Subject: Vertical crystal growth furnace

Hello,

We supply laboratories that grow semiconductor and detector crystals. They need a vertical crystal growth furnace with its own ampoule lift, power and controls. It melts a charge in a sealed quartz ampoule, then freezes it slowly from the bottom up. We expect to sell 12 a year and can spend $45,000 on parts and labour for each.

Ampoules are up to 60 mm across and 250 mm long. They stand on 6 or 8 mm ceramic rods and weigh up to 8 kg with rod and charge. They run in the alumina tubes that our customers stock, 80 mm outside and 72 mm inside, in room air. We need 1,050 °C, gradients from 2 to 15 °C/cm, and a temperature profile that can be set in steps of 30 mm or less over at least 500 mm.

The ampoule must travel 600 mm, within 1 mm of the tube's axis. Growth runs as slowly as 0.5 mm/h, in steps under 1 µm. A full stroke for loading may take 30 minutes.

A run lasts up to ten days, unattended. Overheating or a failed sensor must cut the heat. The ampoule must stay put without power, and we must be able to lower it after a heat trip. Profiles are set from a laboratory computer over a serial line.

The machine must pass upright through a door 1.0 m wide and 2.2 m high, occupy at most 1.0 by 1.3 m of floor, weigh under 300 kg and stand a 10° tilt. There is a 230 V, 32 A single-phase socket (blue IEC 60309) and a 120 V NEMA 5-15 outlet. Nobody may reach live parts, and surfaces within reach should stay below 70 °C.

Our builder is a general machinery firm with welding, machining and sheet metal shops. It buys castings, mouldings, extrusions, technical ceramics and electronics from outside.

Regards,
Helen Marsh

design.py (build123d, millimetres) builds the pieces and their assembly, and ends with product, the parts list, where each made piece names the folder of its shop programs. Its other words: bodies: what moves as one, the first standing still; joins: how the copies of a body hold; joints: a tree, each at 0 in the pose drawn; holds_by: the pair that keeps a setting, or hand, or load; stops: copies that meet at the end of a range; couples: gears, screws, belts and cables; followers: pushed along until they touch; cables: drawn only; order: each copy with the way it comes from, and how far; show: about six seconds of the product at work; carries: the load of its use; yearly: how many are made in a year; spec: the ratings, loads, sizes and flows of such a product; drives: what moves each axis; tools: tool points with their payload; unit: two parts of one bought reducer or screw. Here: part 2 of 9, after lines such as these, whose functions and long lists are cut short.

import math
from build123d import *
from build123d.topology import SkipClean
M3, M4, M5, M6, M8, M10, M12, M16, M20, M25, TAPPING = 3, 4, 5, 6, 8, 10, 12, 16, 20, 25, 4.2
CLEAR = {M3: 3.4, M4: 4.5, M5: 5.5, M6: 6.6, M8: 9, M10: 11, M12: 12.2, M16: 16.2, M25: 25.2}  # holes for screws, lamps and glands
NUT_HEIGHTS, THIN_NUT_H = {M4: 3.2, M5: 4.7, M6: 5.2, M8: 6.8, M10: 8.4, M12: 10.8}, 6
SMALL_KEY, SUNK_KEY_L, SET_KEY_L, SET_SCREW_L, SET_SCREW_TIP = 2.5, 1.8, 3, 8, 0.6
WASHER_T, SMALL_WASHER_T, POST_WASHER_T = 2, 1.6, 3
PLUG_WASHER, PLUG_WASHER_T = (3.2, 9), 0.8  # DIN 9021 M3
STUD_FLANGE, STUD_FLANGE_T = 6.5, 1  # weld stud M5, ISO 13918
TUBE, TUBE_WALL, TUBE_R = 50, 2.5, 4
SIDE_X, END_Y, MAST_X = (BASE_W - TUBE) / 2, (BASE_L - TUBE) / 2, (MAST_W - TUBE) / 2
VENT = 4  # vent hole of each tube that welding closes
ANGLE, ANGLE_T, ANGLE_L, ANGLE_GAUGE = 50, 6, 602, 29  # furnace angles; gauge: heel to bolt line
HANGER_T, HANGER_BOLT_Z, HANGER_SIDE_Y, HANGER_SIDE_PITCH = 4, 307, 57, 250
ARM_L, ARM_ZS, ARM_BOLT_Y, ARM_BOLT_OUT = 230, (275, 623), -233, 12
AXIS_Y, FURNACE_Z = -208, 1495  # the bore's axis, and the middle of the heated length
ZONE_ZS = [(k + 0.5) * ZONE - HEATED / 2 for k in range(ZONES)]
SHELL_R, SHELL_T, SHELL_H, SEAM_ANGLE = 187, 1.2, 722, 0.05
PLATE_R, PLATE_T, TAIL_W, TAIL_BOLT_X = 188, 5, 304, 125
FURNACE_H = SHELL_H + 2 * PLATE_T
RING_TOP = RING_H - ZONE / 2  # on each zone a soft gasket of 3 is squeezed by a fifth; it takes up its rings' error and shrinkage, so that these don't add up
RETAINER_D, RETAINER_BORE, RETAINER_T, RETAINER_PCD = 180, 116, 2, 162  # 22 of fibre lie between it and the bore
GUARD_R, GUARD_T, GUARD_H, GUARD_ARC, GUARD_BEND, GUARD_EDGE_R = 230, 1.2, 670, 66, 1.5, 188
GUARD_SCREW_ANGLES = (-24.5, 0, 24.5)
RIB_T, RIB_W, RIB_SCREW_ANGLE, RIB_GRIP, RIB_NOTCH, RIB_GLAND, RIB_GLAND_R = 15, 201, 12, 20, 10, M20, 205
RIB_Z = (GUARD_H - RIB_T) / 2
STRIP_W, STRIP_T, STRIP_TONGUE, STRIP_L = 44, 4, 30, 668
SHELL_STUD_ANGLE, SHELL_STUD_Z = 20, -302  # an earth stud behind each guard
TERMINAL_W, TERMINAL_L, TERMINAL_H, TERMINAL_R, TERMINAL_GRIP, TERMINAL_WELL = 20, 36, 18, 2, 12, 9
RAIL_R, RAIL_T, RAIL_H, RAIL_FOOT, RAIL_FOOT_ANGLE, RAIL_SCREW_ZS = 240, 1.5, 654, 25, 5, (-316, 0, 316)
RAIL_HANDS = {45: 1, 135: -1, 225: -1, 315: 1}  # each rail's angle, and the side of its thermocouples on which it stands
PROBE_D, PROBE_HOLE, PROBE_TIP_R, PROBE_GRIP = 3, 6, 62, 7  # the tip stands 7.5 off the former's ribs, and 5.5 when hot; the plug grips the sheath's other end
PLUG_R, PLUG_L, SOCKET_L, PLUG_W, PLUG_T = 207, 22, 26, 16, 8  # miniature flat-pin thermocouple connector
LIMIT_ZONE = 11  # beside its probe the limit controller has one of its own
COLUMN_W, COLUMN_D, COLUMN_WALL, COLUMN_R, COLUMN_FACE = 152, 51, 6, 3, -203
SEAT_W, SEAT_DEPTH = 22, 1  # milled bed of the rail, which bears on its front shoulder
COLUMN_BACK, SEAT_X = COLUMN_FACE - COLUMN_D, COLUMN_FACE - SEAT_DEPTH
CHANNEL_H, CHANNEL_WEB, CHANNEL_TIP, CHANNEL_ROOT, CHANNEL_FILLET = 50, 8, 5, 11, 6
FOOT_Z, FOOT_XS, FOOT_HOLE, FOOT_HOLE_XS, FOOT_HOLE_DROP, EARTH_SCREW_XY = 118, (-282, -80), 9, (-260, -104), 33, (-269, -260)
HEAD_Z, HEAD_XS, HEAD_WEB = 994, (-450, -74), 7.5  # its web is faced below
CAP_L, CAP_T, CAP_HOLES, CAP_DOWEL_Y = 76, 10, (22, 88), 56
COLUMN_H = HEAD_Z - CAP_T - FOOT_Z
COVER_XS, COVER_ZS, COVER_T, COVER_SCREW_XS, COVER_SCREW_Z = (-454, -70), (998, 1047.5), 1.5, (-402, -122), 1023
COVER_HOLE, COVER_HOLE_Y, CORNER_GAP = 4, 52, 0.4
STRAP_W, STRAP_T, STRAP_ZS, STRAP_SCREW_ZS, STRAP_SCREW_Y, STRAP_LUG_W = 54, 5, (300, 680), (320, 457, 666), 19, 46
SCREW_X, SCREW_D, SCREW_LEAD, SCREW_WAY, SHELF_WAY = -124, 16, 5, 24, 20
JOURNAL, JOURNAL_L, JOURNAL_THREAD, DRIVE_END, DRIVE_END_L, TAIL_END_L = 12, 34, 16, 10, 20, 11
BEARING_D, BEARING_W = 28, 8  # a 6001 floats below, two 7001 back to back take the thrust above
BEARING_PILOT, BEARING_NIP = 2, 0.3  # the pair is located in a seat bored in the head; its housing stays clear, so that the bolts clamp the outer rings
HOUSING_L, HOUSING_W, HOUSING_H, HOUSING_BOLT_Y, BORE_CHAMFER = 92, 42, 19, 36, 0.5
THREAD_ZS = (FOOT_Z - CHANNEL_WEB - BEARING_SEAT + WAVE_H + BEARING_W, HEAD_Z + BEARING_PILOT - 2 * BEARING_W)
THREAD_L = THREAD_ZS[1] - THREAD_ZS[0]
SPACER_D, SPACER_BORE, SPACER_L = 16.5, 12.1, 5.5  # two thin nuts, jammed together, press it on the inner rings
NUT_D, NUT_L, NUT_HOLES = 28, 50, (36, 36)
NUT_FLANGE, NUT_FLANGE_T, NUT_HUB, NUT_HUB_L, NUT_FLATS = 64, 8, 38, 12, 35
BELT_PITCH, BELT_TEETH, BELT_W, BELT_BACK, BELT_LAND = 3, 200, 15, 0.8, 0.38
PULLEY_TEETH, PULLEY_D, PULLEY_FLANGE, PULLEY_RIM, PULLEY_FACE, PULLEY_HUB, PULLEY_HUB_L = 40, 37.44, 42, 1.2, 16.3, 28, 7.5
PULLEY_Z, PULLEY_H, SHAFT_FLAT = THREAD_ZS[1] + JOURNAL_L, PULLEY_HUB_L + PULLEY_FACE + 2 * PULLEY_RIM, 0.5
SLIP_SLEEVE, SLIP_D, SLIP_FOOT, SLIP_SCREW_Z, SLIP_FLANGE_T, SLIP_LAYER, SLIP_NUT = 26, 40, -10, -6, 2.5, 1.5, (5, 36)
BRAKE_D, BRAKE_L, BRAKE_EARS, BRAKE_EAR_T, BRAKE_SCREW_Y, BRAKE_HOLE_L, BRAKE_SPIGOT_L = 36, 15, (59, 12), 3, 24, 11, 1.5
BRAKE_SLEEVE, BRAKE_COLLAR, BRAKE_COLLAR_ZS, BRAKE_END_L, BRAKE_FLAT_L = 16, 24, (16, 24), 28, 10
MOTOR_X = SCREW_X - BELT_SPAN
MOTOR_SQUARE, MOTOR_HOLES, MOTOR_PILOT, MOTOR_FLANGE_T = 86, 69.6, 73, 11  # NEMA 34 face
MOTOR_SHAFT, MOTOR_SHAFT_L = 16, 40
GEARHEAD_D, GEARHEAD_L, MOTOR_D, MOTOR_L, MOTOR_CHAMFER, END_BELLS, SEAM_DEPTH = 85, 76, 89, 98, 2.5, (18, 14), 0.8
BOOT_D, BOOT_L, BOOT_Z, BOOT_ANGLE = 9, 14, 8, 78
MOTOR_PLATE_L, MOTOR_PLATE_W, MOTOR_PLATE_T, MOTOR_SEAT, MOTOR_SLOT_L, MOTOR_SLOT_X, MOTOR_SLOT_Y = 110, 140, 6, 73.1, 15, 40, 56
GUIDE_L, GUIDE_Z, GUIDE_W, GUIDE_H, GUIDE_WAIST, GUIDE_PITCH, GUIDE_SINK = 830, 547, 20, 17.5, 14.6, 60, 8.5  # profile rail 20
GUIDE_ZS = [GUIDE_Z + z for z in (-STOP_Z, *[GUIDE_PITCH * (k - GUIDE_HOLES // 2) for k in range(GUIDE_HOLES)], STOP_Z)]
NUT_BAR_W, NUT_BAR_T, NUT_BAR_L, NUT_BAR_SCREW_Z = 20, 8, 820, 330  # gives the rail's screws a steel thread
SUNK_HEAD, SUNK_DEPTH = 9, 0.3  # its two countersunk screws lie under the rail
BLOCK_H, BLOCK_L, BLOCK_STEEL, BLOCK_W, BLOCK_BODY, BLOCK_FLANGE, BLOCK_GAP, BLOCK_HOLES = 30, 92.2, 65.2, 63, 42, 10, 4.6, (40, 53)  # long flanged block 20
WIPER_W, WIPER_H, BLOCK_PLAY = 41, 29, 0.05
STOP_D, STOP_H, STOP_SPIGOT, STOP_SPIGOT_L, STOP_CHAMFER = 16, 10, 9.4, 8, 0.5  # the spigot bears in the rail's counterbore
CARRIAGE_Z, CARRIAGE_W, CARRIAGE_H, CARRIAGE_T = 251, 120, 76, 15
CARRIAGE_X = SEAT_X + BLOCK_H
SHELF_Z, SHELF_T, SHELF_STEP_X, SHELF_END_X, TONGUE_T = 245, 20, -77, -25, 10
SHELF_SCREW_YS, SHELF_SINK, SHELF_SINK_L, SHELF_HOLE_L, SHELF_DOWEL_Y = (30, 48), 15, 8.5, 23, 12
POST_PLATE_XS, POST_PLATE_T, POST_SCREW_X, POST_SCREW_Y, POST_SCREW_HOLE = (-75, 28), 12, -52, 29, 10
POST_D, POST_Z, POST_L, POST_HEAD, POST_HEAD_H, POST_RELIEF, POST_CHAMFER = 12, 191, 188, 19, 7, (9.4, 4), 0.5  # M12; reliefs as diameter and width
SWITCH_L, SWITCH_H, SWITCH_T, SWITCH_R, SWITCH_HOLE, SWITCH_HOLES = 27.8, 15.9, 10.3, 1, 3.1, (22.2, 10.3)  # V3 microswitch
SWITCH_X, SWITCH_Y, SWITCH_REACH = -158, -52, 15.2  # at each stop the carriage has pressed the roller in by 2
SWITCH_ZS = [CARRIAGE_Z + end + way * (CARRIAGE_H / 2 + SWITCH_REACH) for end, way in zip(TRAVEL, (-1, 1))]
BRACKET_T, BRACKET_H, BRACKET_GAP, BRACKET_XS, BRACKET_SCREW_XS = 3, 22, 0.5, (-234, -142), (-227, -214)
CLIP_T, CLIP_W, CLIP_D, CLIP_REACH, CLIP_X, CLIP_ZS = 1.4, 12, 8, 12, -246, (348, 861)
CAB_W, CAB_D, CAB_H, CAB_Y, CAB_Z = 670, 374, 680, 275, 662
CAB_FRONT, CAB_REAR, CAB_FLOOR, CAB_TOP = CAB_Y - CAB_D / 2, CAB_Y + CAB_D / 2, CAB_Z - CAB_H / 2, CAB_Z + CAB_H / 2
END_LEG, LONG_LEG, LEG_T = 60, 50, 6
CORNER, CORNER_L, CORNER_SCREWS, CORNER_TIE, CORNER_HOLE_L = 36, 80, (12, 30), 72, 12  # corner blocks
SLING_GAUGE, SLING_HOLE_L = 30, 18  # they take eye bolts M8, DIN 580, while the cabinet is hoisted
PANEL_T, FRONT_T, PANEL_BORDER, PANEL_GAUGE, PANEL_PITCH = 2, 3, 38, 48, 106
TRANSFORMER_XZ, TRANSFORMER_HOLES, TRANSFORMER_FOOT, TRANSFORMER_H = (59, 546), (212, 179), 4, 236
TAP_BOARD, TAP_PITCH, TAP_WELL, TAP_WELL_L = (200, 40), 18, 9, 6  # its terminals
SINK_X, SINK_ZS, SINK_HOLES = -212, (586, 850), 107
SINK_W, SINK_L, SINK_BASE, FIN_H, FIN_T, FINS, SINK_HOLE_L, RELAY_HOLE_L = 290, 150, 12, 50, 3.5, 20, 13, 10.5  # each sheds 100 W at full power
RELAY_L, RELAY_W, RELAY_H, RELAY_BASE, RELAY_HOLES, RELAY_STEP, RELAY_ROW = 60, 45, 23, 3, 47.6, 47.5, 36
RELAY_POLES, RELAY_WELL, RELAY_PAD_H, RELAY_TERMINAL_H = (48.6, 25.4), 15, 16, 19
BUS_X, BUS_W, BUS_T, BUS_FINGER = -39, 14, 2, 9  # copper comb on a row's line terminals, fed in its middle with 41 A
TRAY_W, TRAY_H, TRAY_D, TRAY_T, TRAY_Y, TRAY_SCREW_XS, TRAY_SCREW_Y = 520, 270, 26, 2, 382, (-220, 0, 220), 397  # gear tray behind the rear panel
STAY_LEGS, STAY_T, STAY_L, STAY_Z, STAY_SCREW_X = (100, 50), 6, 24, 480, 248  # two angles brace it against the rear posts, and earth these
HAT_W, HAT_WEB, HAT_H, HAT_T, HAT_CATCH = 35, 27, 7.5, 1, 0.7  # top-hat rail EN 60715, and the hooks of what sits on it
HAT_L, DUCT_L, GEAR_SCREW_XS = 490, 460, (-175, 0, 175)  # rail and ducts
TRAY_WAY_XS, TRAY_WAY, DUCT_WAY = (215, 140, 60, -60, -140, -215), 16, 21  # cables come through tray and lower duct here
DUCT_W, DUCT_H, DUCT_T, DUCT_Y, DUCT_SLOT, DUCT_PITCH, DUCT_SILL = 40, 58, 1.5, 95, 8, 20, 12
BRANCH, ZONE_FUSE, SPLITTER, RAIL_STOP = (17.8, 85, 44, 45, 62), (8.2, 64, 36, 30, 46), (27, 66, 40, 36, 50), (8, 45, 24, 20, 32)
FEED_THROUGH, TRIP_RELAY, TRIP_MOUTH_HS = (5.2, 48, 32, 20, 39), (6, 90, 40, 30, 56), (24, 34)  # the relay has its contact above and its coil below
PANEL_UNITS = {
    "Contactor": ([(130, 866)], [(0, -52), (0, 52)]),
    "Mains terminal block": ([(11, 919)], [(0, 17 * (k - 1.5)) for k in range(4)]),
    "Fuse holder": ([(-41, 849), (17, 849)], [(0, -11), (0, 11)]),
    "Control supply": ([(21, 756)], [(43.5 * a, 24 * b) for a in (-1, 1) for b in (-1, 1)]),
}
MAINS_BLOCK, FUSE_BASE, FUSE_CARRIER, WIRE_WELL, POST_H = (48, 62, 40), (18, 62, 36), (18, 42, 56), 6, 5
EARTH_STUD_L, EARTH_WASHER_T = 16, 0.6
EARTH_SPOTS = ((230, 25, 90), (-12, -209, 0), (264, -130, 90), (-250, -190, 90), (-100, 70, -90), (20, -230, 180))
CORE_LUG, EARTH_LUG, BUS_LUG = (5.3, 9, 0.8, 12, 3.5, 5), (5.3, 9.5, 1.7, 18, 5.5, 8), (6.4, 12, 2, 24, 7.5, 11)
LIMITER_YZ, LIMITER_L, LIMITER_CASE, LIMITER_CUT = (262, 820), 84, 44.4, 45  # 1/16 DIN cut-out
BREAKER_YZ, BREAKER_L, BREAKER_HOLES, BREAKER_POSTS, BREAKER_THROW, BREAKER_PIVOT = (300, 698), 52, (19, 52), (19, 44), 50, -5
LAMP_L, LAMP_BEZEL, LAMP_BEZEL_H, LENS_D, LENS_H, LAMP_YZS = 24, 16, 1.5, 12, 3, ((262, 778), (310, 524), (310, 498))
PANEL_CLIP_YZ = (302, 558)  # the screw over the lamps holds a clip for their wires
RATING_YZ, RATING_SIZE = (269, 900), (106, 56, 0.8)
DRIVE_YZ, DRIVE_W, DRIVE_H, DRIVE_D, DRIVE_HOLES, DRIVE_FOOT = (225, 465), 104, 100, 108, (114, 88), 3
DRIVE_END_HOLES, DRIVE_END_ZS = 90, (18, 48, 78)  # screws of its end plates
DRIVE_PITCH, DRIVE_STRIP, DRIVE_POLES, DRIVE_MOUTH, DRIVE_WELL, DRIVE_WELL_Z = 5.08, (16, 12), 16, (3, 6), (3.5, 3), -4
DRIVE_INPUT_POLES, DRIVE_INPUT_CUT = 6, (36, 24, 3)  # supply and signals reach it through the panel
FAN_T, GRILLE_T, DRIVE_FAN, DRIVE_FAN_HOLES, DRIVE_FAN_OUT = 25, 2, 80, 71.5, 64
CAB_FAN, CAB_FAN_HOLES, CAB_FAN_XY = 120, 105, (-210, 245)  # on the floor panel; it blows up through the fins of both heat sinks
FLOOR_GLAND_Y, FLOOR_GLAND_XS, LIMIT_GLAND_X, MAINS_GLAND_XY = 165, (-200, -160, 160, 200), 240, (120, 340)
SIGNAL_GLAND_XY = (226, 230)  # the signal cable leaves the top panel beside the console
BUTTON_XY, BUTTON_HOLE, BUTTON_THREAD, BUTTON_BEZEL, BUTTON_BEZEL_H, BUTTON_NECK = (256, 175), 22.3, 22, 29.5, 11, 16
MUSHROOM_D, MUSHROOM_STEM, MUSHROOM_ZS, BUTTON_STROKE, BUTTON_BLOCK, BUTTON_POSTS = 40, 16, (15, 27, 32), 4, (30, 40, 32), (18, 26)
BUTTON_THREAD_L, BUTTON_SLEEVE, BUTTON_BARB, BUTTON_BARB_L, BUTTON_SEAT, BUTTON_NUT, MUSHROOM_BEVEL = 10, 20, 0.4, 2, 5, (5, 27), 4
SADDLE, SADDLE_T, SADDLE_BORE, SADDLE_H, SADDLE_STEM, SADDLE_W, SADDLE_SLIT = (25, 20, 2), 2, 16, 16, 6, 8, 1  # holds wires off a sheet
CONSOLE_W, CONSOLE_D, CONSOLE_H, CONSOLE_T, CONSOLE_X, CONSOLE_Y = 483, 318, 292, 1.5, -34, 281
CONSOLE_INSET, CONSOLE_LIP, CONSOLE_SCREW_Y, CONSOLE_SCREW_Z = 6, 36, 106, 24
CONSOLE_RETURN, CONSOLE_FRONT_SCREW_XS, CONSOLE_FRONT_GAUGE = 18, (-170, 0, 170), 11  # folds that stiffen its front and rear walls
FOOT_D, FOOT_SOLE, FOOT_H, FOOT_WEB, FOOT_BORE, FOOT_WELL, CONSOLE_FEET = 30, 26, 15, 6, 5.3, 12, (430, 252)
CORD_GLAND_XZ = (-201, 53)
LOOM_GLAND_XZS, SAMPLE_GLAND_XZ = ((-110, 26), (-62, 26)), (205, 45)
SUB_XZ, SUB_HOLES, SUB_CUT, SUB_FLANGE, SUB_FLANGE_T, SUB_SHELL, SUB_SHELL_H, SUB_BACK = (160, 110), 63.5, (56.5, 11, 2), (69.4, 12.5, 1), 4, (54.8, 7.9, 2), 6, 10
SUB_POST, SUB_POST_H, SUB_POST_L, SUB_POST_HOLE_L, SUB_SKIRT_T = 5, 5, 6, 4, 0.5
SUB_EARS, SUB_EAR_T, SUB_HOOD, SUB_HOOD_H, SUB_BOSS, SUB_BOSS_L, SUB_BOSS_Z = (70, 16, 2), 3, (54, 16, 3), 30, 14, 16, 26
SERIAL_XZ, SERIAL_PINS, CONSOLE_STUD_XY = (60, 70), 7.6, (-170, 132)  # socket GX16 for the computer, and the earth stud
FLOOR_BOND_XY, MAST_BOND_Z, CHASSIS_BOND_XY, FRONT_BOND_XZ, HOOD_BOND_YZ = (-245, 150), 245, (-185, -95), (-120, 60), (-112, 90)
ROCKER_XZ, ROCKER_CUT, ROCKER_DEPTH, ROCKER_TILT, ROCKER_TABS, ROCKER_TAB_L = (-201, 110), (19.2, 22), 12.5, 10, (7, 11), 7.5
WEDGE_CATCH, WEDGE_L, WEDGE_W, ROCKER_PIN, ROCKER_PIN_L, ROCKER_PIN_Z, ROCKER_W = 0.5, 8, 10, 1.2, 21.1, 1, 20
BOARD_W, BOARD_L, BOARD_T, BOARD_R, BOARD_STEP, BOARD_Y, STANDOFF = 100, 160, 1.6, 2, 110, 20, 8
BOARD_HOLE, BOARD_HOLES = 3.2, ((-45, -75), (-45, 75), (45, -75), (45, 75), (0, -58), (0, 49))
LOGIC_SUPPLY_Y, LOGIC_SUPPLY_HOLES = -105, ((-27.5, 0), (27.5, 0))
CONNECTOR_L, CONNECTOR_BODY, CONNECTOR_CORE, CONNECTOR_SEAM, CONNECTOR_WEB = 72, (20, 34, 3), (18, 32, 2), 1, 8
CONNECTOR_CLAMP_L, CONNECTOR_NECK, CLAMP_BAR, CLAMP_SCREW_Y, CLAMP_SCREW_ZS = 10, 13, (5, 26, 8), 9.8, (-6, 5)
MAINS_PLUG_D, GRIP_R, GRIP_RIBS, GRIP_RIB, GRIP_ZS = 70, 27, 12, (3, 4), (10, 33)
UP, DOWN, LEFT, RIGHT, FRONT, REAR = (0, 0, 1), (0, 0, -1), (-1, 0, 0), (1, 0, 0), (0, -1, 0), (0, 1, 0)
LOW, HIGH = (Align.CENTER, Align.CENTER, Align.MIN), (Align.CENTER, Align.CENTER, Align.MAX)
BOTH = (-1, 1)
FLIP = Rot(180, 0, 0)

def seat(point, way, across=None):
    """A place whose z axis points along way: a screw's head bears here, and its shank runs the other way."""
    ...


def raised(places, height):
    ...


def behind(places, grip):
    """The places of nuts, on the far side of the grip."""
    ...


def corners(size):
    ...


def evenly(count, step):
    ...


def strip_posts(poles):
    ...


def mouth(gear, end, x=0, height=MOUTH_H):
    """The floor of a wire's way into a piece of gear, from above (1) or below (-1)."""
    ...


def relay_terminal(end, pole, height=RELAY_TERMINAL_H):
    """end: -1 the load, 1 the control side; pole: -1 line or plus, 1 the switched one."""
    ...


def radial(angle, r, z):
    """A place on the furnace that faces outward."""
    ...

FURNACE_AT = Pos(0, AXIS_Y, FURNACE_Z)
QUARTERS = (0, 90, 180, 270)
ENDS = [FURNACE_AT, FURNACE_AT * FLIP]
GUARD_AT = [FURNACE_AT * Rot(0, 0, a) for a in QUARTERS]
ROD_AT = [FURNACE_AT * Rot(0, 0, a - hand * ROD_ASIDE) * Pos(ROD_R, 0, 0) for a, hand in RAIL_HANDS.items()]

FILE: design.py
ROD_SCREWS = [place * end * Pos(0, 0, FURNACE_H / 2) for end in (FLIP, Pos()) for place in ROD_AT]
RETAINER_SCREWS = [end * FLIP * Rot(0, 0, a) * Pos(RETAINER_PCD / 2, 0, FURNACE_H / 2 + RETAINER_T) for end in ENDS for a in QUARTERS]
TAIL_BOLTS = [seat((a * TAIL_BOLT_X, TUBE / 2 + ANGLE_GAUGE, FURNACE_Z + s * SHELL_H / 2), (0, 0, -s)) for s in BOTH for a in BOTH]
TAIL_NUTS = behind(TAIL_BOLTS, PLATE_T + ANGLE_T)
RIB_SCREWS = sorted((radial(a + b * RIB_SCREW_ANGLE, SHELL_R + RIB_GRIP, s * RIB_Z) for a in QUARTERS for b in BOTH for s in BOTH), key=lambda p: p.position.Y > AXIS_Y)
SHELL_NUTS = behind(RIB_SCREWS, RIB_GRIP + SHELL_T + 0.05)  # the first eight lie in the front shell
GUARD_SCREWS = [radial(a + b, GUARD_R + GUARD_T * bool(b), s * RIB_Z) for a in QUARTERS for b in GUARD_SCREW_ANGLES for s in BOTH]  # the outer ones hold a gap cover too
GAP_COVER_AT = [place * side for place in GUARD_AT for side in (Pos(), FLIP)]
NOTCHED_COVER_AT = [GAP_COVER_AT.pop(-2)]  # beside the limit controller's plug
SHELL_STUDS = sorted((radial(a + SHELL_STUD_ANGLE, SHELL_R - SHELL_T, SHELL_STUD_Z) * Rot(0, 0, 180) for a in QUARTERS), key=lambda p: p.position.Y > AXIS_Y)
RIB_GLANDS = [place * Pos(RIB_GLAND_R, 0, -GUARD_H / 2) * FLIP for place in GUARD_AT]
STRIP_AT = [radial(a, SHELL_R, 0) * Rot(0, 0, 2 * a) for a in QUARTERS]
TERMINAL_AT = [radial(90 * k, SHELL_R + STRIP_T, z) for k, z in enumerate(ZONE_ZS)]
TERMINAL_SCREWS = raised(TERMINAL_AT, TERMINAL_GRIP)
RAIL_AT = [FURNACE_AT * Rot(0, 0, a) * Rot(90 - 90 * hand, 0, 0) for a, hand in RAIL_HANDS.items()]
RAIL_SCREWS = [radial(a + hand * RAIL_FOOT_ANGLE, SHELL_R + RAIL_T, z) for a, hand in RAIL_HANDS.items() for z in RAIL_SCREW_ZS]
PROBE_AT = [Pos(0, 0, z) * RAIL_AT[k % 4] * Pos(PLUG_R, 0, 0) for k, z in enumerate(ZONE_ZS)]
PLUG_AT = PROBE_AT + [PROBE_AT[LIMIT_ZONE] * Pos(0, -PLUG_T, 0)]  # the last is the limit controller's
POCKET_AT = Rot(0, 0, 45) * Pos(PROBE_TIP_R, -PLUG_T / 2, RING_TOP)  # in a heater ring, between the tips of both probes
SOCKET_AT = [place * Pos(PLUG_L, 0, 0) for place in PLUG_AT]
PLUG_WASHERS = [place * seat((PLUG_L / 2, PLUG_T / 2 + RAIL_T, 0), REAR) for place in PROBE_AT]
PLUG_SCREWS = raised(PLUG_WASHERS, PLUG_WASHER_T)
LIMIT_PLUG_SCREWS = [PLUG_SCREWS.pop(LIMIT_ZONE)]

# Lift
COLUMN_AT = Pos(COLUMN_FACE - COLUMN_D / 2, AXIS_Y, FOOT_Z)
CAP_AT = COLUMN_AT * Pos(0, 0, COLUMN_H)
FOOT_AT, HEAD_AT = Pos(SCREW_X, AXIS_Y, FOOT_Z), Pos(SCREW_X, AXIS_Y, HEAD_Z)
CAP_SCREWS = [CAP_AT * Pos(x, y, CAP_T + HEAD_WEB) for x, y in corners(CAP_HOLES)]
CAP_DOWELS = [CAP_AT * Pos(0, s * CAP_DOWEL_Y, CAP_T) for s in BOTH]
EARTH_SCREWS = [Pos(*EARTH_SCREW_XY, FOOT_Z)]  # spare: the lift carries 24 V only, and has no earth wire
COVER_AT = Pos(sum(COVER_XS) / 2, AXIS_Y, COVER_ZS[1])
COVER_SCREWS = [seat((x, AXIS_Y + s * (COLUMN_W / 2 + COVER_T), COVER_SCREW_Z), (0, s, 0)) for s in BOTH for x in COVER_SCREW_XS]
STRAP_AT = seat((COLUMN_BACK, ARM_BOLT_Y, sum(STRAP_ZS) / 2), LEFT, UP)
STRAP_SCREWS = [seat((COLUMN_BACK - STRAP_T, ARM_BOLT_Y + s * STRAP_SCREW_Y, z), LEFT) for z in STRAP_SCREW_ZS for s in BOTH]
HOUSING_AT = raised([FOOT_AT], -CHANNEL_WEB) + raised([HEAD_AT], -BEARING_NIP)
HOUSING_BOLTS = [place * Pos(0, s * HOUSING_BOLT_Y, -HOUSING_H) * FLIP for place in HOUSING_AT for s in BOTH]
HOUSING_NUTS = [place * Pos(0, s * HOUSING_BOLT_Y) for place in (FOOT_AT, *raised([HEAD_AT], HEAD_WEB)) for s in BOTH]
SCREW_AT = Pos(SCREW_X, AXIS_Y, THREAD_ZS[0])
BEARING_AT = [SCREW_AT * Pos(0, 0, z) for z in (-BEARING_W, THREAD_L, THREAD_L + BEARING_W)]
LOCK_NUTS = [HEAD_AT * Pos(0, 0, BEARING_PILOT + SPACER_L + z) for z in (0, THIN_NUT_H)]
MOTOR_AT = Pos(MOTOR_X, AXIS_Y, HEAD_Z - MOTOR_PLATE_T)
MOTOR_OUTLET = MOTOR_AT * Rot(0, 0, BOOT_ANGLE) * seat((MOTOR_D / 2 + BOOT_L, 0, BOOT_Z - GEARHEAD_L - MOTOR_L), RIGHT)
MOTOR_SCREWS = [MOTOR_AT * Pos(x, y, -MOTOR_FLANGE_T) * FLIP for x, y in corners((MOTOR_HOLES, MOTOR_HOLES))]
TENSION_WASHERS = [MOTOR_AT * Pos(x, y, 0) * FLIP for x, y in corners((2 * MOTOR_SLOT_X, 2 * MOTOR_SLOT_Y))]
TENSION_SCREWS = raised(TENSION_WASHERS, SMALL_WASHER_T)
PULLEY_AT = [Pos(x, AXIS_Y, PULLEY_Z) for x in (SCREW_X, MOTOR_X)]
BRAKE_AT = HOUSING_AT[0] * Pos(0, 0, -HOUSING_H) * FLIP
BRAKE_SCREWS = [BRAKE_AT * Pos(0, s * BRAKE_SCREW_Y, BRAKE_EAR_T) for s in BOTH]
# Hubs as bore, diameter and the height of their two set screws, of which the first bears on the shaft's flat
HUBS = SCREW_HUB, SLIP_HUB, BRAKE_HUB = (DRIVE_END, PULLEY_HUB, PULLEY_HUB_L / 2), (MOTOR_SHAFT, SLIP_SLEEVE, SLIP_SCREW_Z), (DRIVE_END, BRAKE_COLLAR, sum(BRAKE_COLLAR_ZS) / 2)
SET_SCREWS = [place * Rot(0, 0, a) * seat((bore / 2 - flat + SET_SCREW_L, 0, z), RIGHT) for place, (bore, _, z) in zip((*PULLEY_AT, BRAKE_AT), HUBS)
    for a, flat in ((0, SHAFT_FLAT), (90, 0))]
BELT_AT = PULLEY_AT[1] * Pos(0, 0, PULLEY_HUB_L + PULLEY_RIM + (PULLEY_FACE - BELT_W) / 2)
GUIDE_AT, BLOCK_AT = [seat((SEAT_X, AXIS_Y, z), RIGHT, UP) for z in (GUIDE_Z, CARRIAGE_Z)]
GUIDE_SCREWS = [seat((SEAT_X + GUIDE_H - GUIDE_SINK, AXIS_Y, z), RIGHT) for z in GUIDE_ZS[1:-1]]
NUT_BAR_AT = GUIDE_AT * Pos(0, 0, SEAT_DEPTH - COLUMN_WALL)
NUT_BAR_SCREWS = [GUIDE_AT * Pos(s * NUT_BAR_SCREW_Z, 0, -SUNK_DEPTH) for s in BOTH]
STOP_AT = [seat((SEAT_X + GUIDE_H, AXIS_Y, z), RIGHT) for z in (GUIDE_ZS[0], GUIDE_ZS[-1])]
STOP_SCREWS = raised(STOP_AT, STOP_H)
CARRIAGE_AT = seat((CARRIAGE_X, AXIS_Y, CARRIAGE_Z), RIGHT, UP)
BLOCK_SCREWS = [CARRIAGE_AT * Pos(x, y, CARRIAGE_T) for x, y in corners(BLOCK_HOLES)]
SHELF_AT = Pos(SCREW_X, AXIS_Y, SHELF_Z)
SHELF_SCREWS = [seat((CARRIAGE_X + SHELF_SINK_L, AXIS_Y + s * y, SHELF_Z + SHELF_T / 2), LEFT) for s in BOTH for y in SHELF_SCREW_YS]
SHELF_DOWELS = [seat((CARRIAGE_X + CARRIAGE_T, AXIS_Y + s * SHELF_DOWEL_Y, SHELF_Z + SHELF_T / 2), LEFT) for s in BOTH]
NUT_SCREWS = [SHELF_AT * Pos(x, y, SHELF_T) for x, y in corners(NUT_HOLES)]
NIPPLE_AT = [SHELF_AT * seat((0, NUT_FLATS / 2, -NUT_FLANGE_T - NUT_HUB_L / 2), REAR, DOWN),
    BLOCK_AT * seat(((BLOCK_L + BLOCK_STEEL) / 4, WIPER_W / 2, GUIDE_H), REAR, RIGHT)]
POST_PLATE_AT = Pos(0, AXIS_Y, SHELF_Z + TONGUE_T)
POST_WASHERS = [POST_PLATE_AT * Pos(POST_SCREW_X, s * POST_SCREW_Y, POST_PLATE_T) for s in BOTH]
POST_SCREWS = raised(POST_WASHERS, POST_WASHER_T)
CHUCK_AT = Pos(0, AXIS_Y, POST_Z + POST_L)
BRACKET_AT = [Pos(COLUMN_FACE, AXIS_Y - COLUMN_W / 2, z) for z in SWITCH_ZS]
BRACKET_SCREWS = [seat((x, AXIS_Y - COLUMN_W / 2 - BRACKET_T, z), FRONT) for z in SWITCH_ZS for x in BRACKET_SCREW_XS]
SWITCH_AT = [seat((SWITCH_X, AXIS_Y + SWITCH_Y - SWITCH_T / 2, z), way, LEFT) for z, way in zip(SWITCH_ZS, (REAR, FRONT))]
SWITCH_SCREWS = [seat((place * Pos(s * SWITCH_HOLES[0] / 2, -s * SWITCH_HOLES[1] / 2)).position - (0, SWITCH_T / 2, 0), FRONT) for place in SWITCH_AT for s in BOTH]
CLIP_AT = [seat((CLIP_X, AXIS_Y - COLUMN_W / 2, z), FRONT, RIGHT) for z in CLIP_ZS]
CLIP_SCREWS = [place * Pos(CLIP_REACH, 0, 2 * CLIP_T) for place in CLIP_AT]
SPLICE_AT = seat((-181, AXIS_Y - 78, FOOT_Z + 14), LEFT)  # joins the upper switch's core to the limit cable

# Cabinet
CAB_AT = Pos(0, CAB_Y, CAB_Z)
CAB_POST_AT = [CAB_AT * seat((a * CAB_W / 2, b * CAB_D / 2, 0), (0, 0, -a * b), (0, -b, 0)) for a in BOTH for b in BOTH]
CAB_CROSS_AT = [CAB_AT * seat((a * CAB_W / 2, 0, c * CAB_H / 2), (0, a * c, 0), (0, 0, -c)) for a in BOTH for c in BOTH]
CAB_LONG_AT = [CAB_AT * seat((0, b * CAB_D / 2, c * CAB_H / 2), (b * c, 0, 0), (0, -b, 0)) for b in BOTH for c in BOTH]
OCTANTS = [(a, b, c) for a in BOTH for b in BOTH for c in BOTH]
CORNER_AT = [CAB_AT * seat((a * (CAB_W / 2 - LEG_T), b * (CAB_D / 2 - LEG_T), c * (CAB_H / 2 - LEG_T)), (-a, 0, 0), (0, -b, 0) if a * b * c < 0 else (0, 0, -c))
    for a, b, c in OCTANTS]
MITRE_SCREWS = [CAB_AT * seat((a * CAB_W / 2, b * (CAB_D / 2 - u), c * (CAB_H / 2 - v)), (a, 0, 0)) for a, b, c in OCTANTS for u, v in (CORNER_SCREWS, CORNER_SCREWS[::-1])]
TIE_SCREWS = [CAB_AT * seat((a * (CAB_W / 2 - CORNER_TIE), b * (CAB_D / 2 - CORNER_SCREWS[1]), c * CAB_H / 2), (0, 0, c)) for a, b, c in OCTANTS]
SLING_HOLES = [CAB_AT * seat((a * (CAB_W / 2 - SLING_GAUGE), b * (CAB_D / 2 - SLING_GAUGE), c * CAB_H / 2), (0, 0, c)) for a, b, c in OCTANTS]
FRONT_AT, REAR_AT = seat((0, CAB_FRONT, CAB_Z), FRONT, RIGHT), seat((0, CAB_REAR, CAB_Z), REAR, LEFT)
LEFT_AT, RIGHT_AT = seat((-CAB_W / 2, CAB_Y, CAB_Z), LEFT, FRONT), seat((CAB_W / 2, CAB_Y, CAB_Z), RIGHT, REAR)
TOP_AT, FLOOR_AT = seat((0, CAB_Y, CAB_TOP), UP, RIGHT), seat((0, CAB_Y, CAB_FLOOR), DOWN, RIGHT)


def panel_screws(place, width, rows, grip=PANEL_T):
    return [place * Pos(s * (width / 2 - PANEL_GAUGE), y, grip) for s in BOTH for y in evenly(rows, PANEL_PITCH)]


FRONT_SCREWS, REAR_SCREWS = panel_screws(FRONT_AT, CAB_W, 6, FRONT_T + HANGER_T), panel_screws(REAR_AT, CAB_W, 6)
LEFT_SCREWS, RIGHT_SCREWS = panel_screws(LEFT_AT, CAB_D, 6), panel_screws(RIGHT_AT, CAB_D, 6)
TOP_SCREWS, FLOOR_SCREWS = panel_screws(TOP_AT, CAB_W, 3), panel_screws(FLOOR_AT, CAB_W, 3)
PANEL_SCREWS = FLOOR_SCREWS + LEFT_SCREWS + RIGHT_SCREWS + TOP_SCREWS + REAR_SCREWS
CAB_WASHERS = [panel * Pos(x, y) * FLIP * Rot(0, 0, a) for panel, (x, y, a) in zip((FLOOR_AT, RIGHT_AT, FRONT_AT, REAR_AT, TOP_AT, LEFT_AT), EARTH_SPOTS)]
CAB_STUDS = [place * Pos(0, 0, -t) for place, t in zip(CAB_WASHERS, (PANEL_T, PANEL_T, FRONT_T, PANEL_T, PANEL_T, PANEL_T))]
TRANSFORMER_AT = seat((TRANSFORMER_XZ[0], CAB_FRONT, TRANSFORMER_XZ[1]), REAR, LEFT)
TRANSFORMER_TERMINALS = [TRANSFORMER_AT * Pos(x, 0, TRANSFORMER_H - TAP_WELL_L) for x in evenly(10, TAP_PITCH)]
TRANSFORMER_NUTS = [TRANSFORMER_AT * Pos(x, y, TRANSFORMER_FOOT) for x, y in corners(TRANSFORMER_HOLES)]
TRANSFORMER_WASHERS = behind(TRANSFORMER_NUTS, TRANSFORMER_FOOT + FRONT_T)
TRANSFORMER_BOLTS = raised(TRANSFORMER_WASHERS, WASHER_T)
UNIT_AT = {name: [seat((x, CAB_FRONT, z), REAR, LEFT) for x, z in spots] for name, (spots, _) in PANEL_UNITS.items()}
UNIT_SCREWS = behind([place * Pos(*hole) for name, (_, holes) in PANEL_UNITS.items() for place in UNIT_AT[name] for hole in holes], FRONT_T)
SINK_AT = [seat((SINK_X + SINK_BASE / 2, CAB_FRONT + SINK_W / 2, z), RIGHT, UP) for z in SINK_ZS]
SINK_SCREWS = [seat((SINK_X, CAB_FRONT - FRONT_T, z + s * SINK_HOLES / 2), FRONT) for z in SINK_ZS for s in BOTH]
ROW_AT = [place * Pos(s * RELAY_ROW, 0) * Rot(0, 0, 90 + 90 * s) for place in SINK_AT for s in BOTH]
RELAY_YS = evenly(6, RELAY_STEP)
RELAY_AT = [place * Pos(0, y) for place in ROW_AT for y in RELAY_YS]
RELAY_SCREWS = [place * Pos(s * RELAY_HOLES / 2, 0, RELAY_BASE) for place in RELAY_AT for s in BOTH]
BUS_AT = raised(ROW_AT, RELAY_PAD_H)
BUS_SCREWS = [place * relay_terminal(-1, -1, RELAY_PAD_H + BUS_T) for place in RELAY_AT]
BUS_LUGS = [place * Pos(BUS_X, 0, BUS_T) * Rot(0, 0, 90 * s) for place, s in zip(BUS_AT, 2 * BOTH)]
BUS_BOLTS, BUS_NUTS = raised(BUS_LUGS, BUS_LUG[2]), behind(BUS_LUGS, BUS_T)
TRAY_AT, GEAR_AT = seat((0, TRAY_Y, CAB_FLOOR + TRAY_H / 2), FRONT, RIGHT), seat((0, TRAY_Y + TRAY_T, CAB_FLOOR + TRAY_H / 2), REAR, LEFT)
TRAY_NUTS = [Pos(x, TRAY_SCREW_Y, CAB_FLOOR + TRAY_T) for x in TRAY_SCREW_XS]
TRAY_SCREWS = behind(TRAY_NUTS, TRAY_T + PANEL_T)
STAY_AT = [seat((s * (CAB_W / 2 - LEG_T), TRAY_Y - STAY_T, STAY_Z), (0, 0, -s), (-s, 0, 0)) for s in BOTH]
STAY_WASHERS = [seat((s * (CAB_W / 2 - LEG_T - STAY_T), CAB_REAR - PANEL_GAUGE, STAY_Z), (-s, 0, 0)) for s in BOTH] + [
    seat((s * STAY_SCREW_X, TRAY_Y + TRAY_T, STAY_Z), REAR) for s in BOTH]
STAY_SCREWS = raised(STAY_WASHERS, EARTH_WASHER_T)
DUCT_AT = [GEAR_AT * Pos(0, s * DUCT_Y) for s in BOTH]
TRAY_WAYS = [DUCT_AT[0] * Pos(x, 0) for x in TRAY_WAY_XS]
GEAR_SCREWS = [place * Pos(x, 0, t) for place, t in zip((GEAR_AT, *DUCT_AT), (HAT_T, DUCT_T, DUCT_T)) for x in GEAR_SCREW_XS]

# On the rail: the stepper drive's terminals, between two earth blocks a group for each row of relays, and the trip relay
LINE_UP = [RAIL_STOP, *DRIVE_INPUT_POLES * [FEED_THROUGH], SPLITTER, *4 * [BRANCH, *6 * [ZONE_FUSE], SPLITTER], SPLITTER, TRIP_RELAY, RAIL_STOP]
LINE_UP_AT = [GEAR_AT * Pos(sum(other[0] for other in LINE_UP[k + 1:]) / 2 - sum(other[0] for other in LINE_UP[:k]) / 2) for k in range(len(LINE_UP))]
RAIL_STOP_AT, FEED_THROUGH_AT, BRANCH_AT, ZONE_FUSE_AT, SPLITTER_AT, TRIP_RELAY_AT = [[place for place, gear in zip(LINE_UP_AT, LINE_UP) if gear == kind]
    for kind in (RAIL_STOP, FEED_THROUGH, BRANCH, ZONE_FUSE, SPLITTER, TRIP_RELAY)]
TRIP_COIL, TRIP_CONTACT = [[TRIP_RELAY_AT[0] * mouth(TRIP_RELAY, end, 0, height) for height in TRIP_MOUTH_HS] for end in BOTH]
EARTH_BLOCK_AT, RETURN_AT = SPLITTER_AT[::5], SPLITTER_AT[1:5]
LIMITER_AT, BREAKER_AT, *LAMP_AT = [seat((CAB_W / 2 + PANEL_T, y, z), RIGHT, REAR) for y, z in (LIMITER_YZ, BREAKER_YZ, *LAMP_YZS)]
HANDLE_AT = BREAKER_AT * Pos(0, 0, BREAKER_PIVOT) * Rot(BREAKER_THROW / 2, 0, 0)
BREAKER_SCREWS = [BREAKER_AT * Pos(x, y) for x, y in corners(BREAKER_HOLES)]
LAMP_NUTS = behind(LAMP_AT, PANEL_T)
PANEL_CLIP_AT = seat((CAB_W / 2, *PANEL_CLIP_YZ), LEFT, FRONT)
PANEL_CLIP_NUTS = [PANEL_CLIP_AT * Pos(CLIP_REACH, 0, 2 * CLIP_T)]
PANEL_CLIP_SCREWS = behind(PANEL_CLIP_NUTS, 2 * CLIP_T + PANEL_T)
DRIVE_AT, RATING_AT = [seat((-CAB_W / 2 - PANEL_T, y, z), LEFT, FRONT) for y, z in (DRIVE_YZ, RATING_YZ)]
DRIVE_FAN_AT = DRIVE_AT * seat((-DRIVE_W / 2, 0, DRIVE_FAN_OUT), LEFT, REAR)
DRIVE_TERMINALS_AT = DRIVE_AT * seat((DRIVE_W / 2, 0, DRIVE_FAN_OUT), RIGHT, REAR)
DRIVE_INPUT_AT = DRIVE_AT * FLIP
DRIVE_POSTS, DRIVE_INPUTS = [[place * pole for pole in strip_posts(poles)] for place, poles in ((DRIVE_TERMINALS_AT, DRIVE_POLES), (DRIVE_INPUT_AT, DRIVE_INPUT_POLES))]
DRIVE_SCREWS = [DRIVE_AT * Pos(x, y, DRIVE_FOOT) for x, y in corners(DRIVE_HOLES)]
DRIVE_NUTS = behind(DRIVE_SCREWS, DRIVE_FOOT + PANEL_T)
DRIVE_END_SCREWS = [DRIVE_AT * seat((x, y, z), (x, 0, 0)) for x, y in corners((DRIVE_W, DRIVE_END_HOLES)) for z in DRIVE_END_ZS]
DRIVE_FAN_SCREWS = [DRIVE_FAN_AT * Pos(x, y, FAN_T + GRILLE_T) for x, y in corners((DRIVE_FAN_HOLES, DRIVE_FAN_HOLES))]
CAB_FAN_AT = Pos(*CAB_FAN_XY, CAB_FLOOR)
FAN_NUTS = [CAB_FAN_AT * Pos(x, y, FAN_T + GRILLE_T) for x, y in corners((CAB_FAN_HOLES, CAB_FAN_HOLES))]
FAN_SCREWS = behind(FAN_NUTS, GRILLE_T + FAN_T + PANEL_T)
FLOOR_GLANDS = [seat((x, FLOOR_GLAND_Y, CAB_FLOOR - PANEL_T), DOWN) for x in FLOOR_GLAND_XS]
MAINS_GLANDS = [seat((*MAINS_GLAND_XY, CAB_FLOOR - PANEL_T), DOWN)]
TOP_GLANDS = [Pos(*SIGNAL_GLAND_XY, CAB_TOP + PANEL_T)]
FLOOR_GLAND_NUTS, MAINS_GLAND_NUTS, TOP_GLAND_NUTS = [behind(glands, PANEL_T) for glands in (FLOOR_GLANDS, MAINS_GLANDS, TOP_GLANDS)]
BUTTON_AT = Pos(*BUTTON_XY, CAB_TOP + PANEL_T)
BUTTON_NUTS = behind([BUTTON_AT], PANEL_T)
BUTTON_TERMINALS = [BUTTON_AT * Pos(x, y, BUTTON_SEAT + POST_H - BUTTON_NECK - BUTTON_BLOCK[2]) * FLIP for x, y in corners(BUTTON_POSTS)]  # two contacts, normally closed
# Ways of the mains cord, the 230 V and the 24 V harness, the signal cable, the wires of lamps and fan, and the limit thermocouple
PANEL_WAY, CORD_X, HARNESS_X, HARNESS_ZS, LOW_VOLT_X, LOW_VOLT_Z = CAB_FRONT + SADDLE_H, -95, 200, (760, 936), 180, 685
SIGNAL_X, SIGNAL_Y, SIGNAL_Z = 74, 397, CAB_FLOOR + TRAY_H + SADDLE_H
SIDE_WAY, LAMP_WAY_Y, FAN_WAY_X = CAB_W / 2 - SADDLE_H, 355, -128
FRONT_SADDLES = [seat((CORD_X, CAB_FRONT, z), REAR, UP) for z in (470, 640, 810)] + [seat((HARNESS_X, CAB_FRONT, z), REAR, UP) for z in (800, 860)] + [
    seat((x, CAB_FRONT, LOW_VOLT_Z), REAR, RIGHT) for x in (-40, 60, 160)] + [seat((FAN_WAY_X, CAB_FRONT, z), REAR, UP) for z in (420, 640)]
TRAY_SADDLES = [seat((x, SIGNAL_Y, SIGNAL_Z - SADDLE_H), UP, RIGHT) for x in (-110, -45, 30)]
SIDE_SADDLES = [seat((CAB_W / 2, y, z), LEFT, UP) for y, zs in ((FLOOR_GLAND_Y, (450, 630, 810)), (LAMP_WAY_Y, (655,))) for z in zs]
SADDLE_AT = FRONT_SADDLES + TRAY_SADDLES + SIDE_SADDLES
HARNESS_TIE_AT = [seat((HARNESS_X, y, HARNESS_ZS[0]), REAR, DOWN) for y in (174, 224)]

# Console
CONSOLE_AT = Pos(CONSOLE_X, CONSOLE_Y, CAB_TOP + PANEL_T + FOOT_H)
CHASSIS_W, CHASSIS_D, CHASSIS_H = CONSOLE_W - 6 * CONSOLE_T, CONSOLE_D - 2 * CONSOLE_INSET, CONSOLE_H - CONSOLE_T - 0.5
CONSOLE_FRONT_AT = CONSOLE_AT * seat((0, -CHASSIS_D / 2, (CHASSIS_H + CONSOLE_T) / 2), FRONT, RIGHT)
CONSOLE_FRONT_SCREWS = [CONSOLE_AT * Pos(x, CONSOLE_FRONT_GAUGE - CHASSIS_D / 2) * FLIP for x in CONSOLE_FRONT_SCREW_XS]
SERIAL_AT, ROCKER_AT, SUB_AT = [CONSOLE_AT * seat((x, CHASSIS_D / 2, z), REAR, UP) for x, z in (SERIAL_XZ, ROCKER_XZ, SUB_XZ)]
SUB_POSTS = [SUB_AT * Pos(x, 0) for x in evenly(2, SUB_HOLES)]
SUB_SCREWS, SUB_OUTLET = raised(SUB_POSTS, SUB_POST_H + SUB_EAR_T), SUB_AT * seat((0, 0, SUB_BOSS_Z), REAR)
ROCKER_PIVOT = ROCKER_AT * Pos(0, 0, ROCKER_PIN_Z) * Rot(0, -ROCKER_TILT, 0)
HOOD_SCREWS = [CONSOLE_AT * seat((a * CONSOLE_W / 2, b * CONSOLE_SCREW_Y, CONSOLE_SCREW_Z), (a, 0, 0)) for a in BOTH for b in BOTH]
FEET_AT = [CONSOLE_AT * Pos(x, y) * FLIP for x, y in corners(CONSOLE_FEET)]
FEET_SCREWS, FEET_NUTS = raised(FEET_AT, FOOT_WEB), behind(FEET_AT, CONSOLE_T)
CORD_GLAND, SAMPLE_GLAND, *LOOM_GLANDS = [CONSOLE_AT * seat((x, CHASSIS_D / 2, z), REAR, RIGHT) for x, z in (CORD_GLAND_XZ, SAMPLE_GLAND_XZ, *LOOM_GLAND_XZS)]
LEAD_GLANDS = [seat((LIMIT_GLAND_X, FLOOR_GLAND_Y, CAB_FLOOR - PANEL_T), DOWN), SAMPLE_GLAND]
LEAD_GLAND_NUTS = behind(LEAD_GLANDS[:1], PANEL_T) + behind(LEAD_GLANDS[1:], CONSOLE_T)
CONSOLE_GLAND_NUTS, LOOM_GLAND_NUTS = behind([CORD_GLAND], CONSOLE_T), behind(LOOM_GLANDS, CONSOLE_T)
BOARD_AT = [CONSOLE_AT * Pos(x, BOARD_Y, STANDOFF) for x in evenly(4, BOARD_STEP)]
BOARD_SCREWS = [place * Pos(x, y, BOARD_T) for place in BOARD_AT for x, y in BOARD_HOLES]
STANDOFF_AT = raised(BOARD_SCREWS, -BOARD_T - STANDOFF)
LOGIC_SUPPLY_AT = CONSOLE_AT * Pos(0, LOGIC_SUPPLY_Y, CONSOLE_T)
LOGIC_SUPPLY_SCREWS = behind([LOGIC_SUPPLY_AT * Pos(*hole) for hole in LOGIC_SUPPLY_HOLES], CONSOLE_T)

# Earth points: six in the cabinet, four on the furnace's shell, one in the console; and five that bond the mast and the console's covers
EARTH_STUDS = CAB_STUDS + SHELL_STUDS + [CONSOLE_AT * Pos(*CONSOLE_STUD_XY)]
EARTH_WASHERS = CAB_WASHERS + raised(SHELL_STUDS, SHELL_T) + raised(EARTH_STUDS[-1:], CONSOLE_T)
EARTH_LUGS, CORE_LUGS = raised(CAB_WASHERS, EARTH_WASHER_T), raised(EARTH_WASHERS[len(CAB_STUDS):], EARTH_WASHER_T)
EARTH_NUTS = raised(EARTH_LUGS, EARTH_LUG[2]) + raised(CORE_LUGS, CORE_LUG[2])
BOND_STUDS = [seat((*FLOOR_BOND_XY, CAB_FLOOR - PANEL_T), DOWN, FRONT), seat((-MAST_X, TUBE / 2, MAST_BOND_Z), REAR, UP), CONSOLE_AT * Pos(*CHASSIS_BOND_XY, CONSOLE_T),
    CONSOLE_AT * seat((FRONT_BOND_XZ[0], CONSOLE_T - CHASSIS_D / 2, FRONT_BOND_XZ[1]), REAR, DOWN), CONSOLE_AT * seat((CONSOLE_T - CONSOLE_W / 2, *HOOD_BOND_YZ), RIGHT, UP)]
BOND_LUGS = raised(BOND_STUDS, STUD_FLANGE_T)
MAST_LUGS, CONSOLE_LUGS = BOND_LUGS[:2], BOND_LUGS[2:]
BOND_WASHERS = raised(MAST_LUGS, EARTH_LUG[2]) + raised(CONSOLE_LUGS, CORE_LUG[2])
BOND_NUTS = raised(BOND_WASHERS, EARTH_WASHER_T)

# What hangs on cables: the inline connectors of the right, rear, left and front heater cables, the two plugs, and the socket for a thermocouple on the ampoule
CONNECTOR_AT = [seat((322, -76, 1005), (0.2, 0.96, 0.2), (0.96, -0.2, 0)), seat((284, 60, 1045), (0.9, 0, -0.3)),
    seat((-235, -104, 955), (0, 0.15, -1), RIGHT), seat((-199, -331, 1123), (-0.6, 0.68, -0.42))]
MAINS_PLUG_AT = seat((170, 97, MAINS_PLUG_D / 2), (0.96, 0.28, 0), UP)
CONNECTOR_CLAMP_AT = [place * end * Pos(0, 0, CONNECTOR_L / 2 - CONNECTOR_CLAMP_L) for place in CONNECTOR_AT for end in (FLIP, Pos())]
LATCH_AT = [place * Rot(0, 0, a) * Pos(CONNECTOR_BODY[0] / 2) for place in CONNECTOR_AT for a in (0, 180)]
SAMPLE_SOCKET_AT = seat((303, 508, 1031), (1, -0.2, 0), (0.14, 0.7, 0.7))
CORD_PLUG_AT = seat((-262, 500, 720), (-0.1, 0.9, 0.4), (0, -0.4, 0.9))

# Spare lengths of the lift's cables, of the ampoule's thermocouple lead and of the console's cord, each as its place and two radii; a tie holds it on its x axis
HANKS = LIFT_HANK, SAMPLE_HANK, CORD_HANK = [(seat((-348, -102, 88), RIGHT, (0, -0.96, 0.28)), (72, 36)),
    (seat((254, 424, 1103), LEFT, (0, -0.98, -0.2)), (70, 86)), (seat((-212, 516, 766), LEFT, UP), (72, 39))]
HANK_TIE_AT = [place * seat((radii[0], 0, 0), REAR, RIGHT) for place, radii in HANKS]

# Ways of the thermocouple leads, from the rear right, rear left, front left and front right rail to the mouths of their two sleeves
LOOM_MOUTHS = (-280, -224, 1101), (213, -80, 1083)
LEAD_WAYS = [
    [(200, -10, 1705), (208, -14, 1582), (213, -18, 1496), (219, -20, 1360), (223, -20, 1228), (222, -42, 1150), (222, -105, 1108), (220, -122, 1086),
        (214, -100, 1080), LOOM_MOUTHS[1]],
    [(-200, -10, 1705), (-206, -14, 1582), (-208, -16, 1496), (-210, -16, 1360), (-214, -20, 1228), (-225, -42, 1141), (-232, -97, 1110),
        (-246, -205, 1112), (-258, -252, 1108), (-277, -248, 1102), LOOM_MOUTHS[0]],
    [(-190, -411, 1744), (-181, -414, 1646), (-176, -414, 1521), (-174, -412, 1382), (-188, -414, 1298), (-205, -422, 1208), (-232, -424, 1140),
        (-243, -402, 1119), (-256, -340, 1110), (-276, -262, 1103), LOOM_MOUTHS[0]],
    [(202, -412, 1768), (200, -412, 1619), (196, -412, 1545), (185, -414, 1438), (174, -412, 1353), (167, -412, 1230), (182, -408, 1160), (195, -330, 1118),
        (186, -190, 1090), (208, -110, 1084), LOOM_MOUTHS[1]],
]
LEAD_WAY_AT = [[seat(b, (Vector(b) - a).normalized() + (Vector(c) - b).normalized()) for a, b, c in zip([Vector(run[0]) + UP, *run], run, [*run[1:], Vector(run[-1]) + REAR])]
    for run in LEAD_WAYS]
TIE_AT = [run[k] for run, tied in zip(LEAD_WAY_AT, ((2, 5), (2, 5), (2, 3, 5), (1, 4, 5, 8))) for k in tied]


# ---------------------------------------------------------------- shared features
def drill(places, d, depth, origin=Location()):
    """Holes from the screws' seats, in the piece that stands at origin."""
    with Locations(*[origin.inverse() * place for place in places]):
        Cylinder(d / 2, depth, align=HIGH, mode=Mode.SUBTRACT)


def countersink(screws, depth, origin):
    """Holes for countersunk screws M4, whose heads lie just under the face."""
    with Locations(*[origin.inverse() * screw for screw in raised(screws, SUNK_DEPTH)]):
        CounterSinkHole(CLEAR[M4] / 2, SUNK_HEAD / 2 + SUNK_DEPTH, depth, 90)


def block(xs, ys, zs, mode=Mode.ADD):
    with Locations((sum(xs) / 2, sum(ys) / 2, sum(zs) / 2)):
        Box(abs(xs[1] - xs[0]), abs(ys[1] - ys[0]), abs(zs[1] - zs[0]), mode=mode)


def slab(size, z0, z1, mode=Mode.ADD):
    block(span(size[0]), span(size[1]), (z0, z1), mode)


def disc(d, z0, z1, mode=Mode.ADD):
    with Locations((0, 0, (z0 + z1) / 2)):
        Cylinder(d / 2, abs(z1 - z0), mode=mode)


def span(size):
    return -size / 2, size / 2


def sided(s, sizes):
    return [s * size for size in sizes]


def outline(*points, plane=Plane.XZ):
    """A closed outline; on the XZ plane it is the half section (r, z) of a round piece."""
    with BuildSketch(plane) as sketch:
        with BuildLine():
            Polyline(*points, close=True)
        make_face()
    return sketch.sketch


def mirrored(half):
    """A section on the YZ plane, from its right half."""
    return outline(*half, *[(-y, z) for y, z in half[::-1]], plane=Plane.YZ)


def hexagon(flats, z=0):
    with BuildSketch(Plane.XY.offset(z)) as sketch:
        RegularPolygon(flats / 2, 6, major_radius=False)
    return sketch.sketch


def rounded(length, width, r, z=0):
    with BuildSketch(Plane.XY.offset(z)) as sketch:
        RectangleRounded(length, width, r)
    return sketch.sketch


def folded(points, t, plane=Plane.XY):
    """The section of a sheet along its middle line, bent at an inside radius of one thickness."""
    with BuildSketch(plane) as sketch:
        with BuildLine():
            FilletPolyline(*points, radius=1.5 * t)
        trace(line_width=t)
    return sketch.sketch


def pan(length, width, depth, t):
    """A sheet under z = 0 whose four sides are folded down; the long sides close the corners."""
    for plane, across, along, flange in ((Plane.XZ, length, width, width - 2 * (t + CORNER_GAP)), (Plane.YZ, width, length, length)):
        edge = (across - t) / 2
        extrude(folded([(-edge, -depth), (-edge, -t / 2), (edge, -t / 2), (edge, -depth)], t, plane), along / 2 - 2 * t, both=True)
        for s in BOTH:
            with Locations(plane.location * Pos(s * edge, -depth)):
                Box(t, depth - 2.5 * t, flange, align=(Align.CENTER, Align.MIN, Align.CENTER))


def sector(r0, r1, a0, a1):
    with BuildSketch() as sketch:
        with BuildLine():
            inner, outer = [ThreePointArc(*[Vector(r, 0).rotate(Axis.Z, a) for a in (a0, (a0 + a1) / 2, a1)]) for r in (r0, r1)]
            Line(inner @ 0, outer @ 0)
            Line(inner @ 1, outer @ 1)
        make_face()
    return sketch.sketch


def tube_section():
    with BuildSketch() as sketch:
        RectangleRounded(TUBE, TUBE, TUBE_R)
        RectangleRounded(TUBE - 2 * TUBE_WALL, TUBE - 2 * TUBE_WALL, TUBE_R - TUBE_WALL, mode=Mode.SUBTRACT)
    return sketch.sketch


def angle_section(leg, t):
    return outline((0, 0), (leg, 0), (leg, t), (t, t), (t, leg), (0, leg), plane=Plane.XY)


# ---------------------------------------------------------------- frame
def vented_tube(length):
    with BuildPart() as tube:
        extrude(tube_section(), length)
        drill([seat((TUBE / 2, 0, length / 2), RIGHT)], VENT, 2 * TUBE_WALL)
    return tube.part
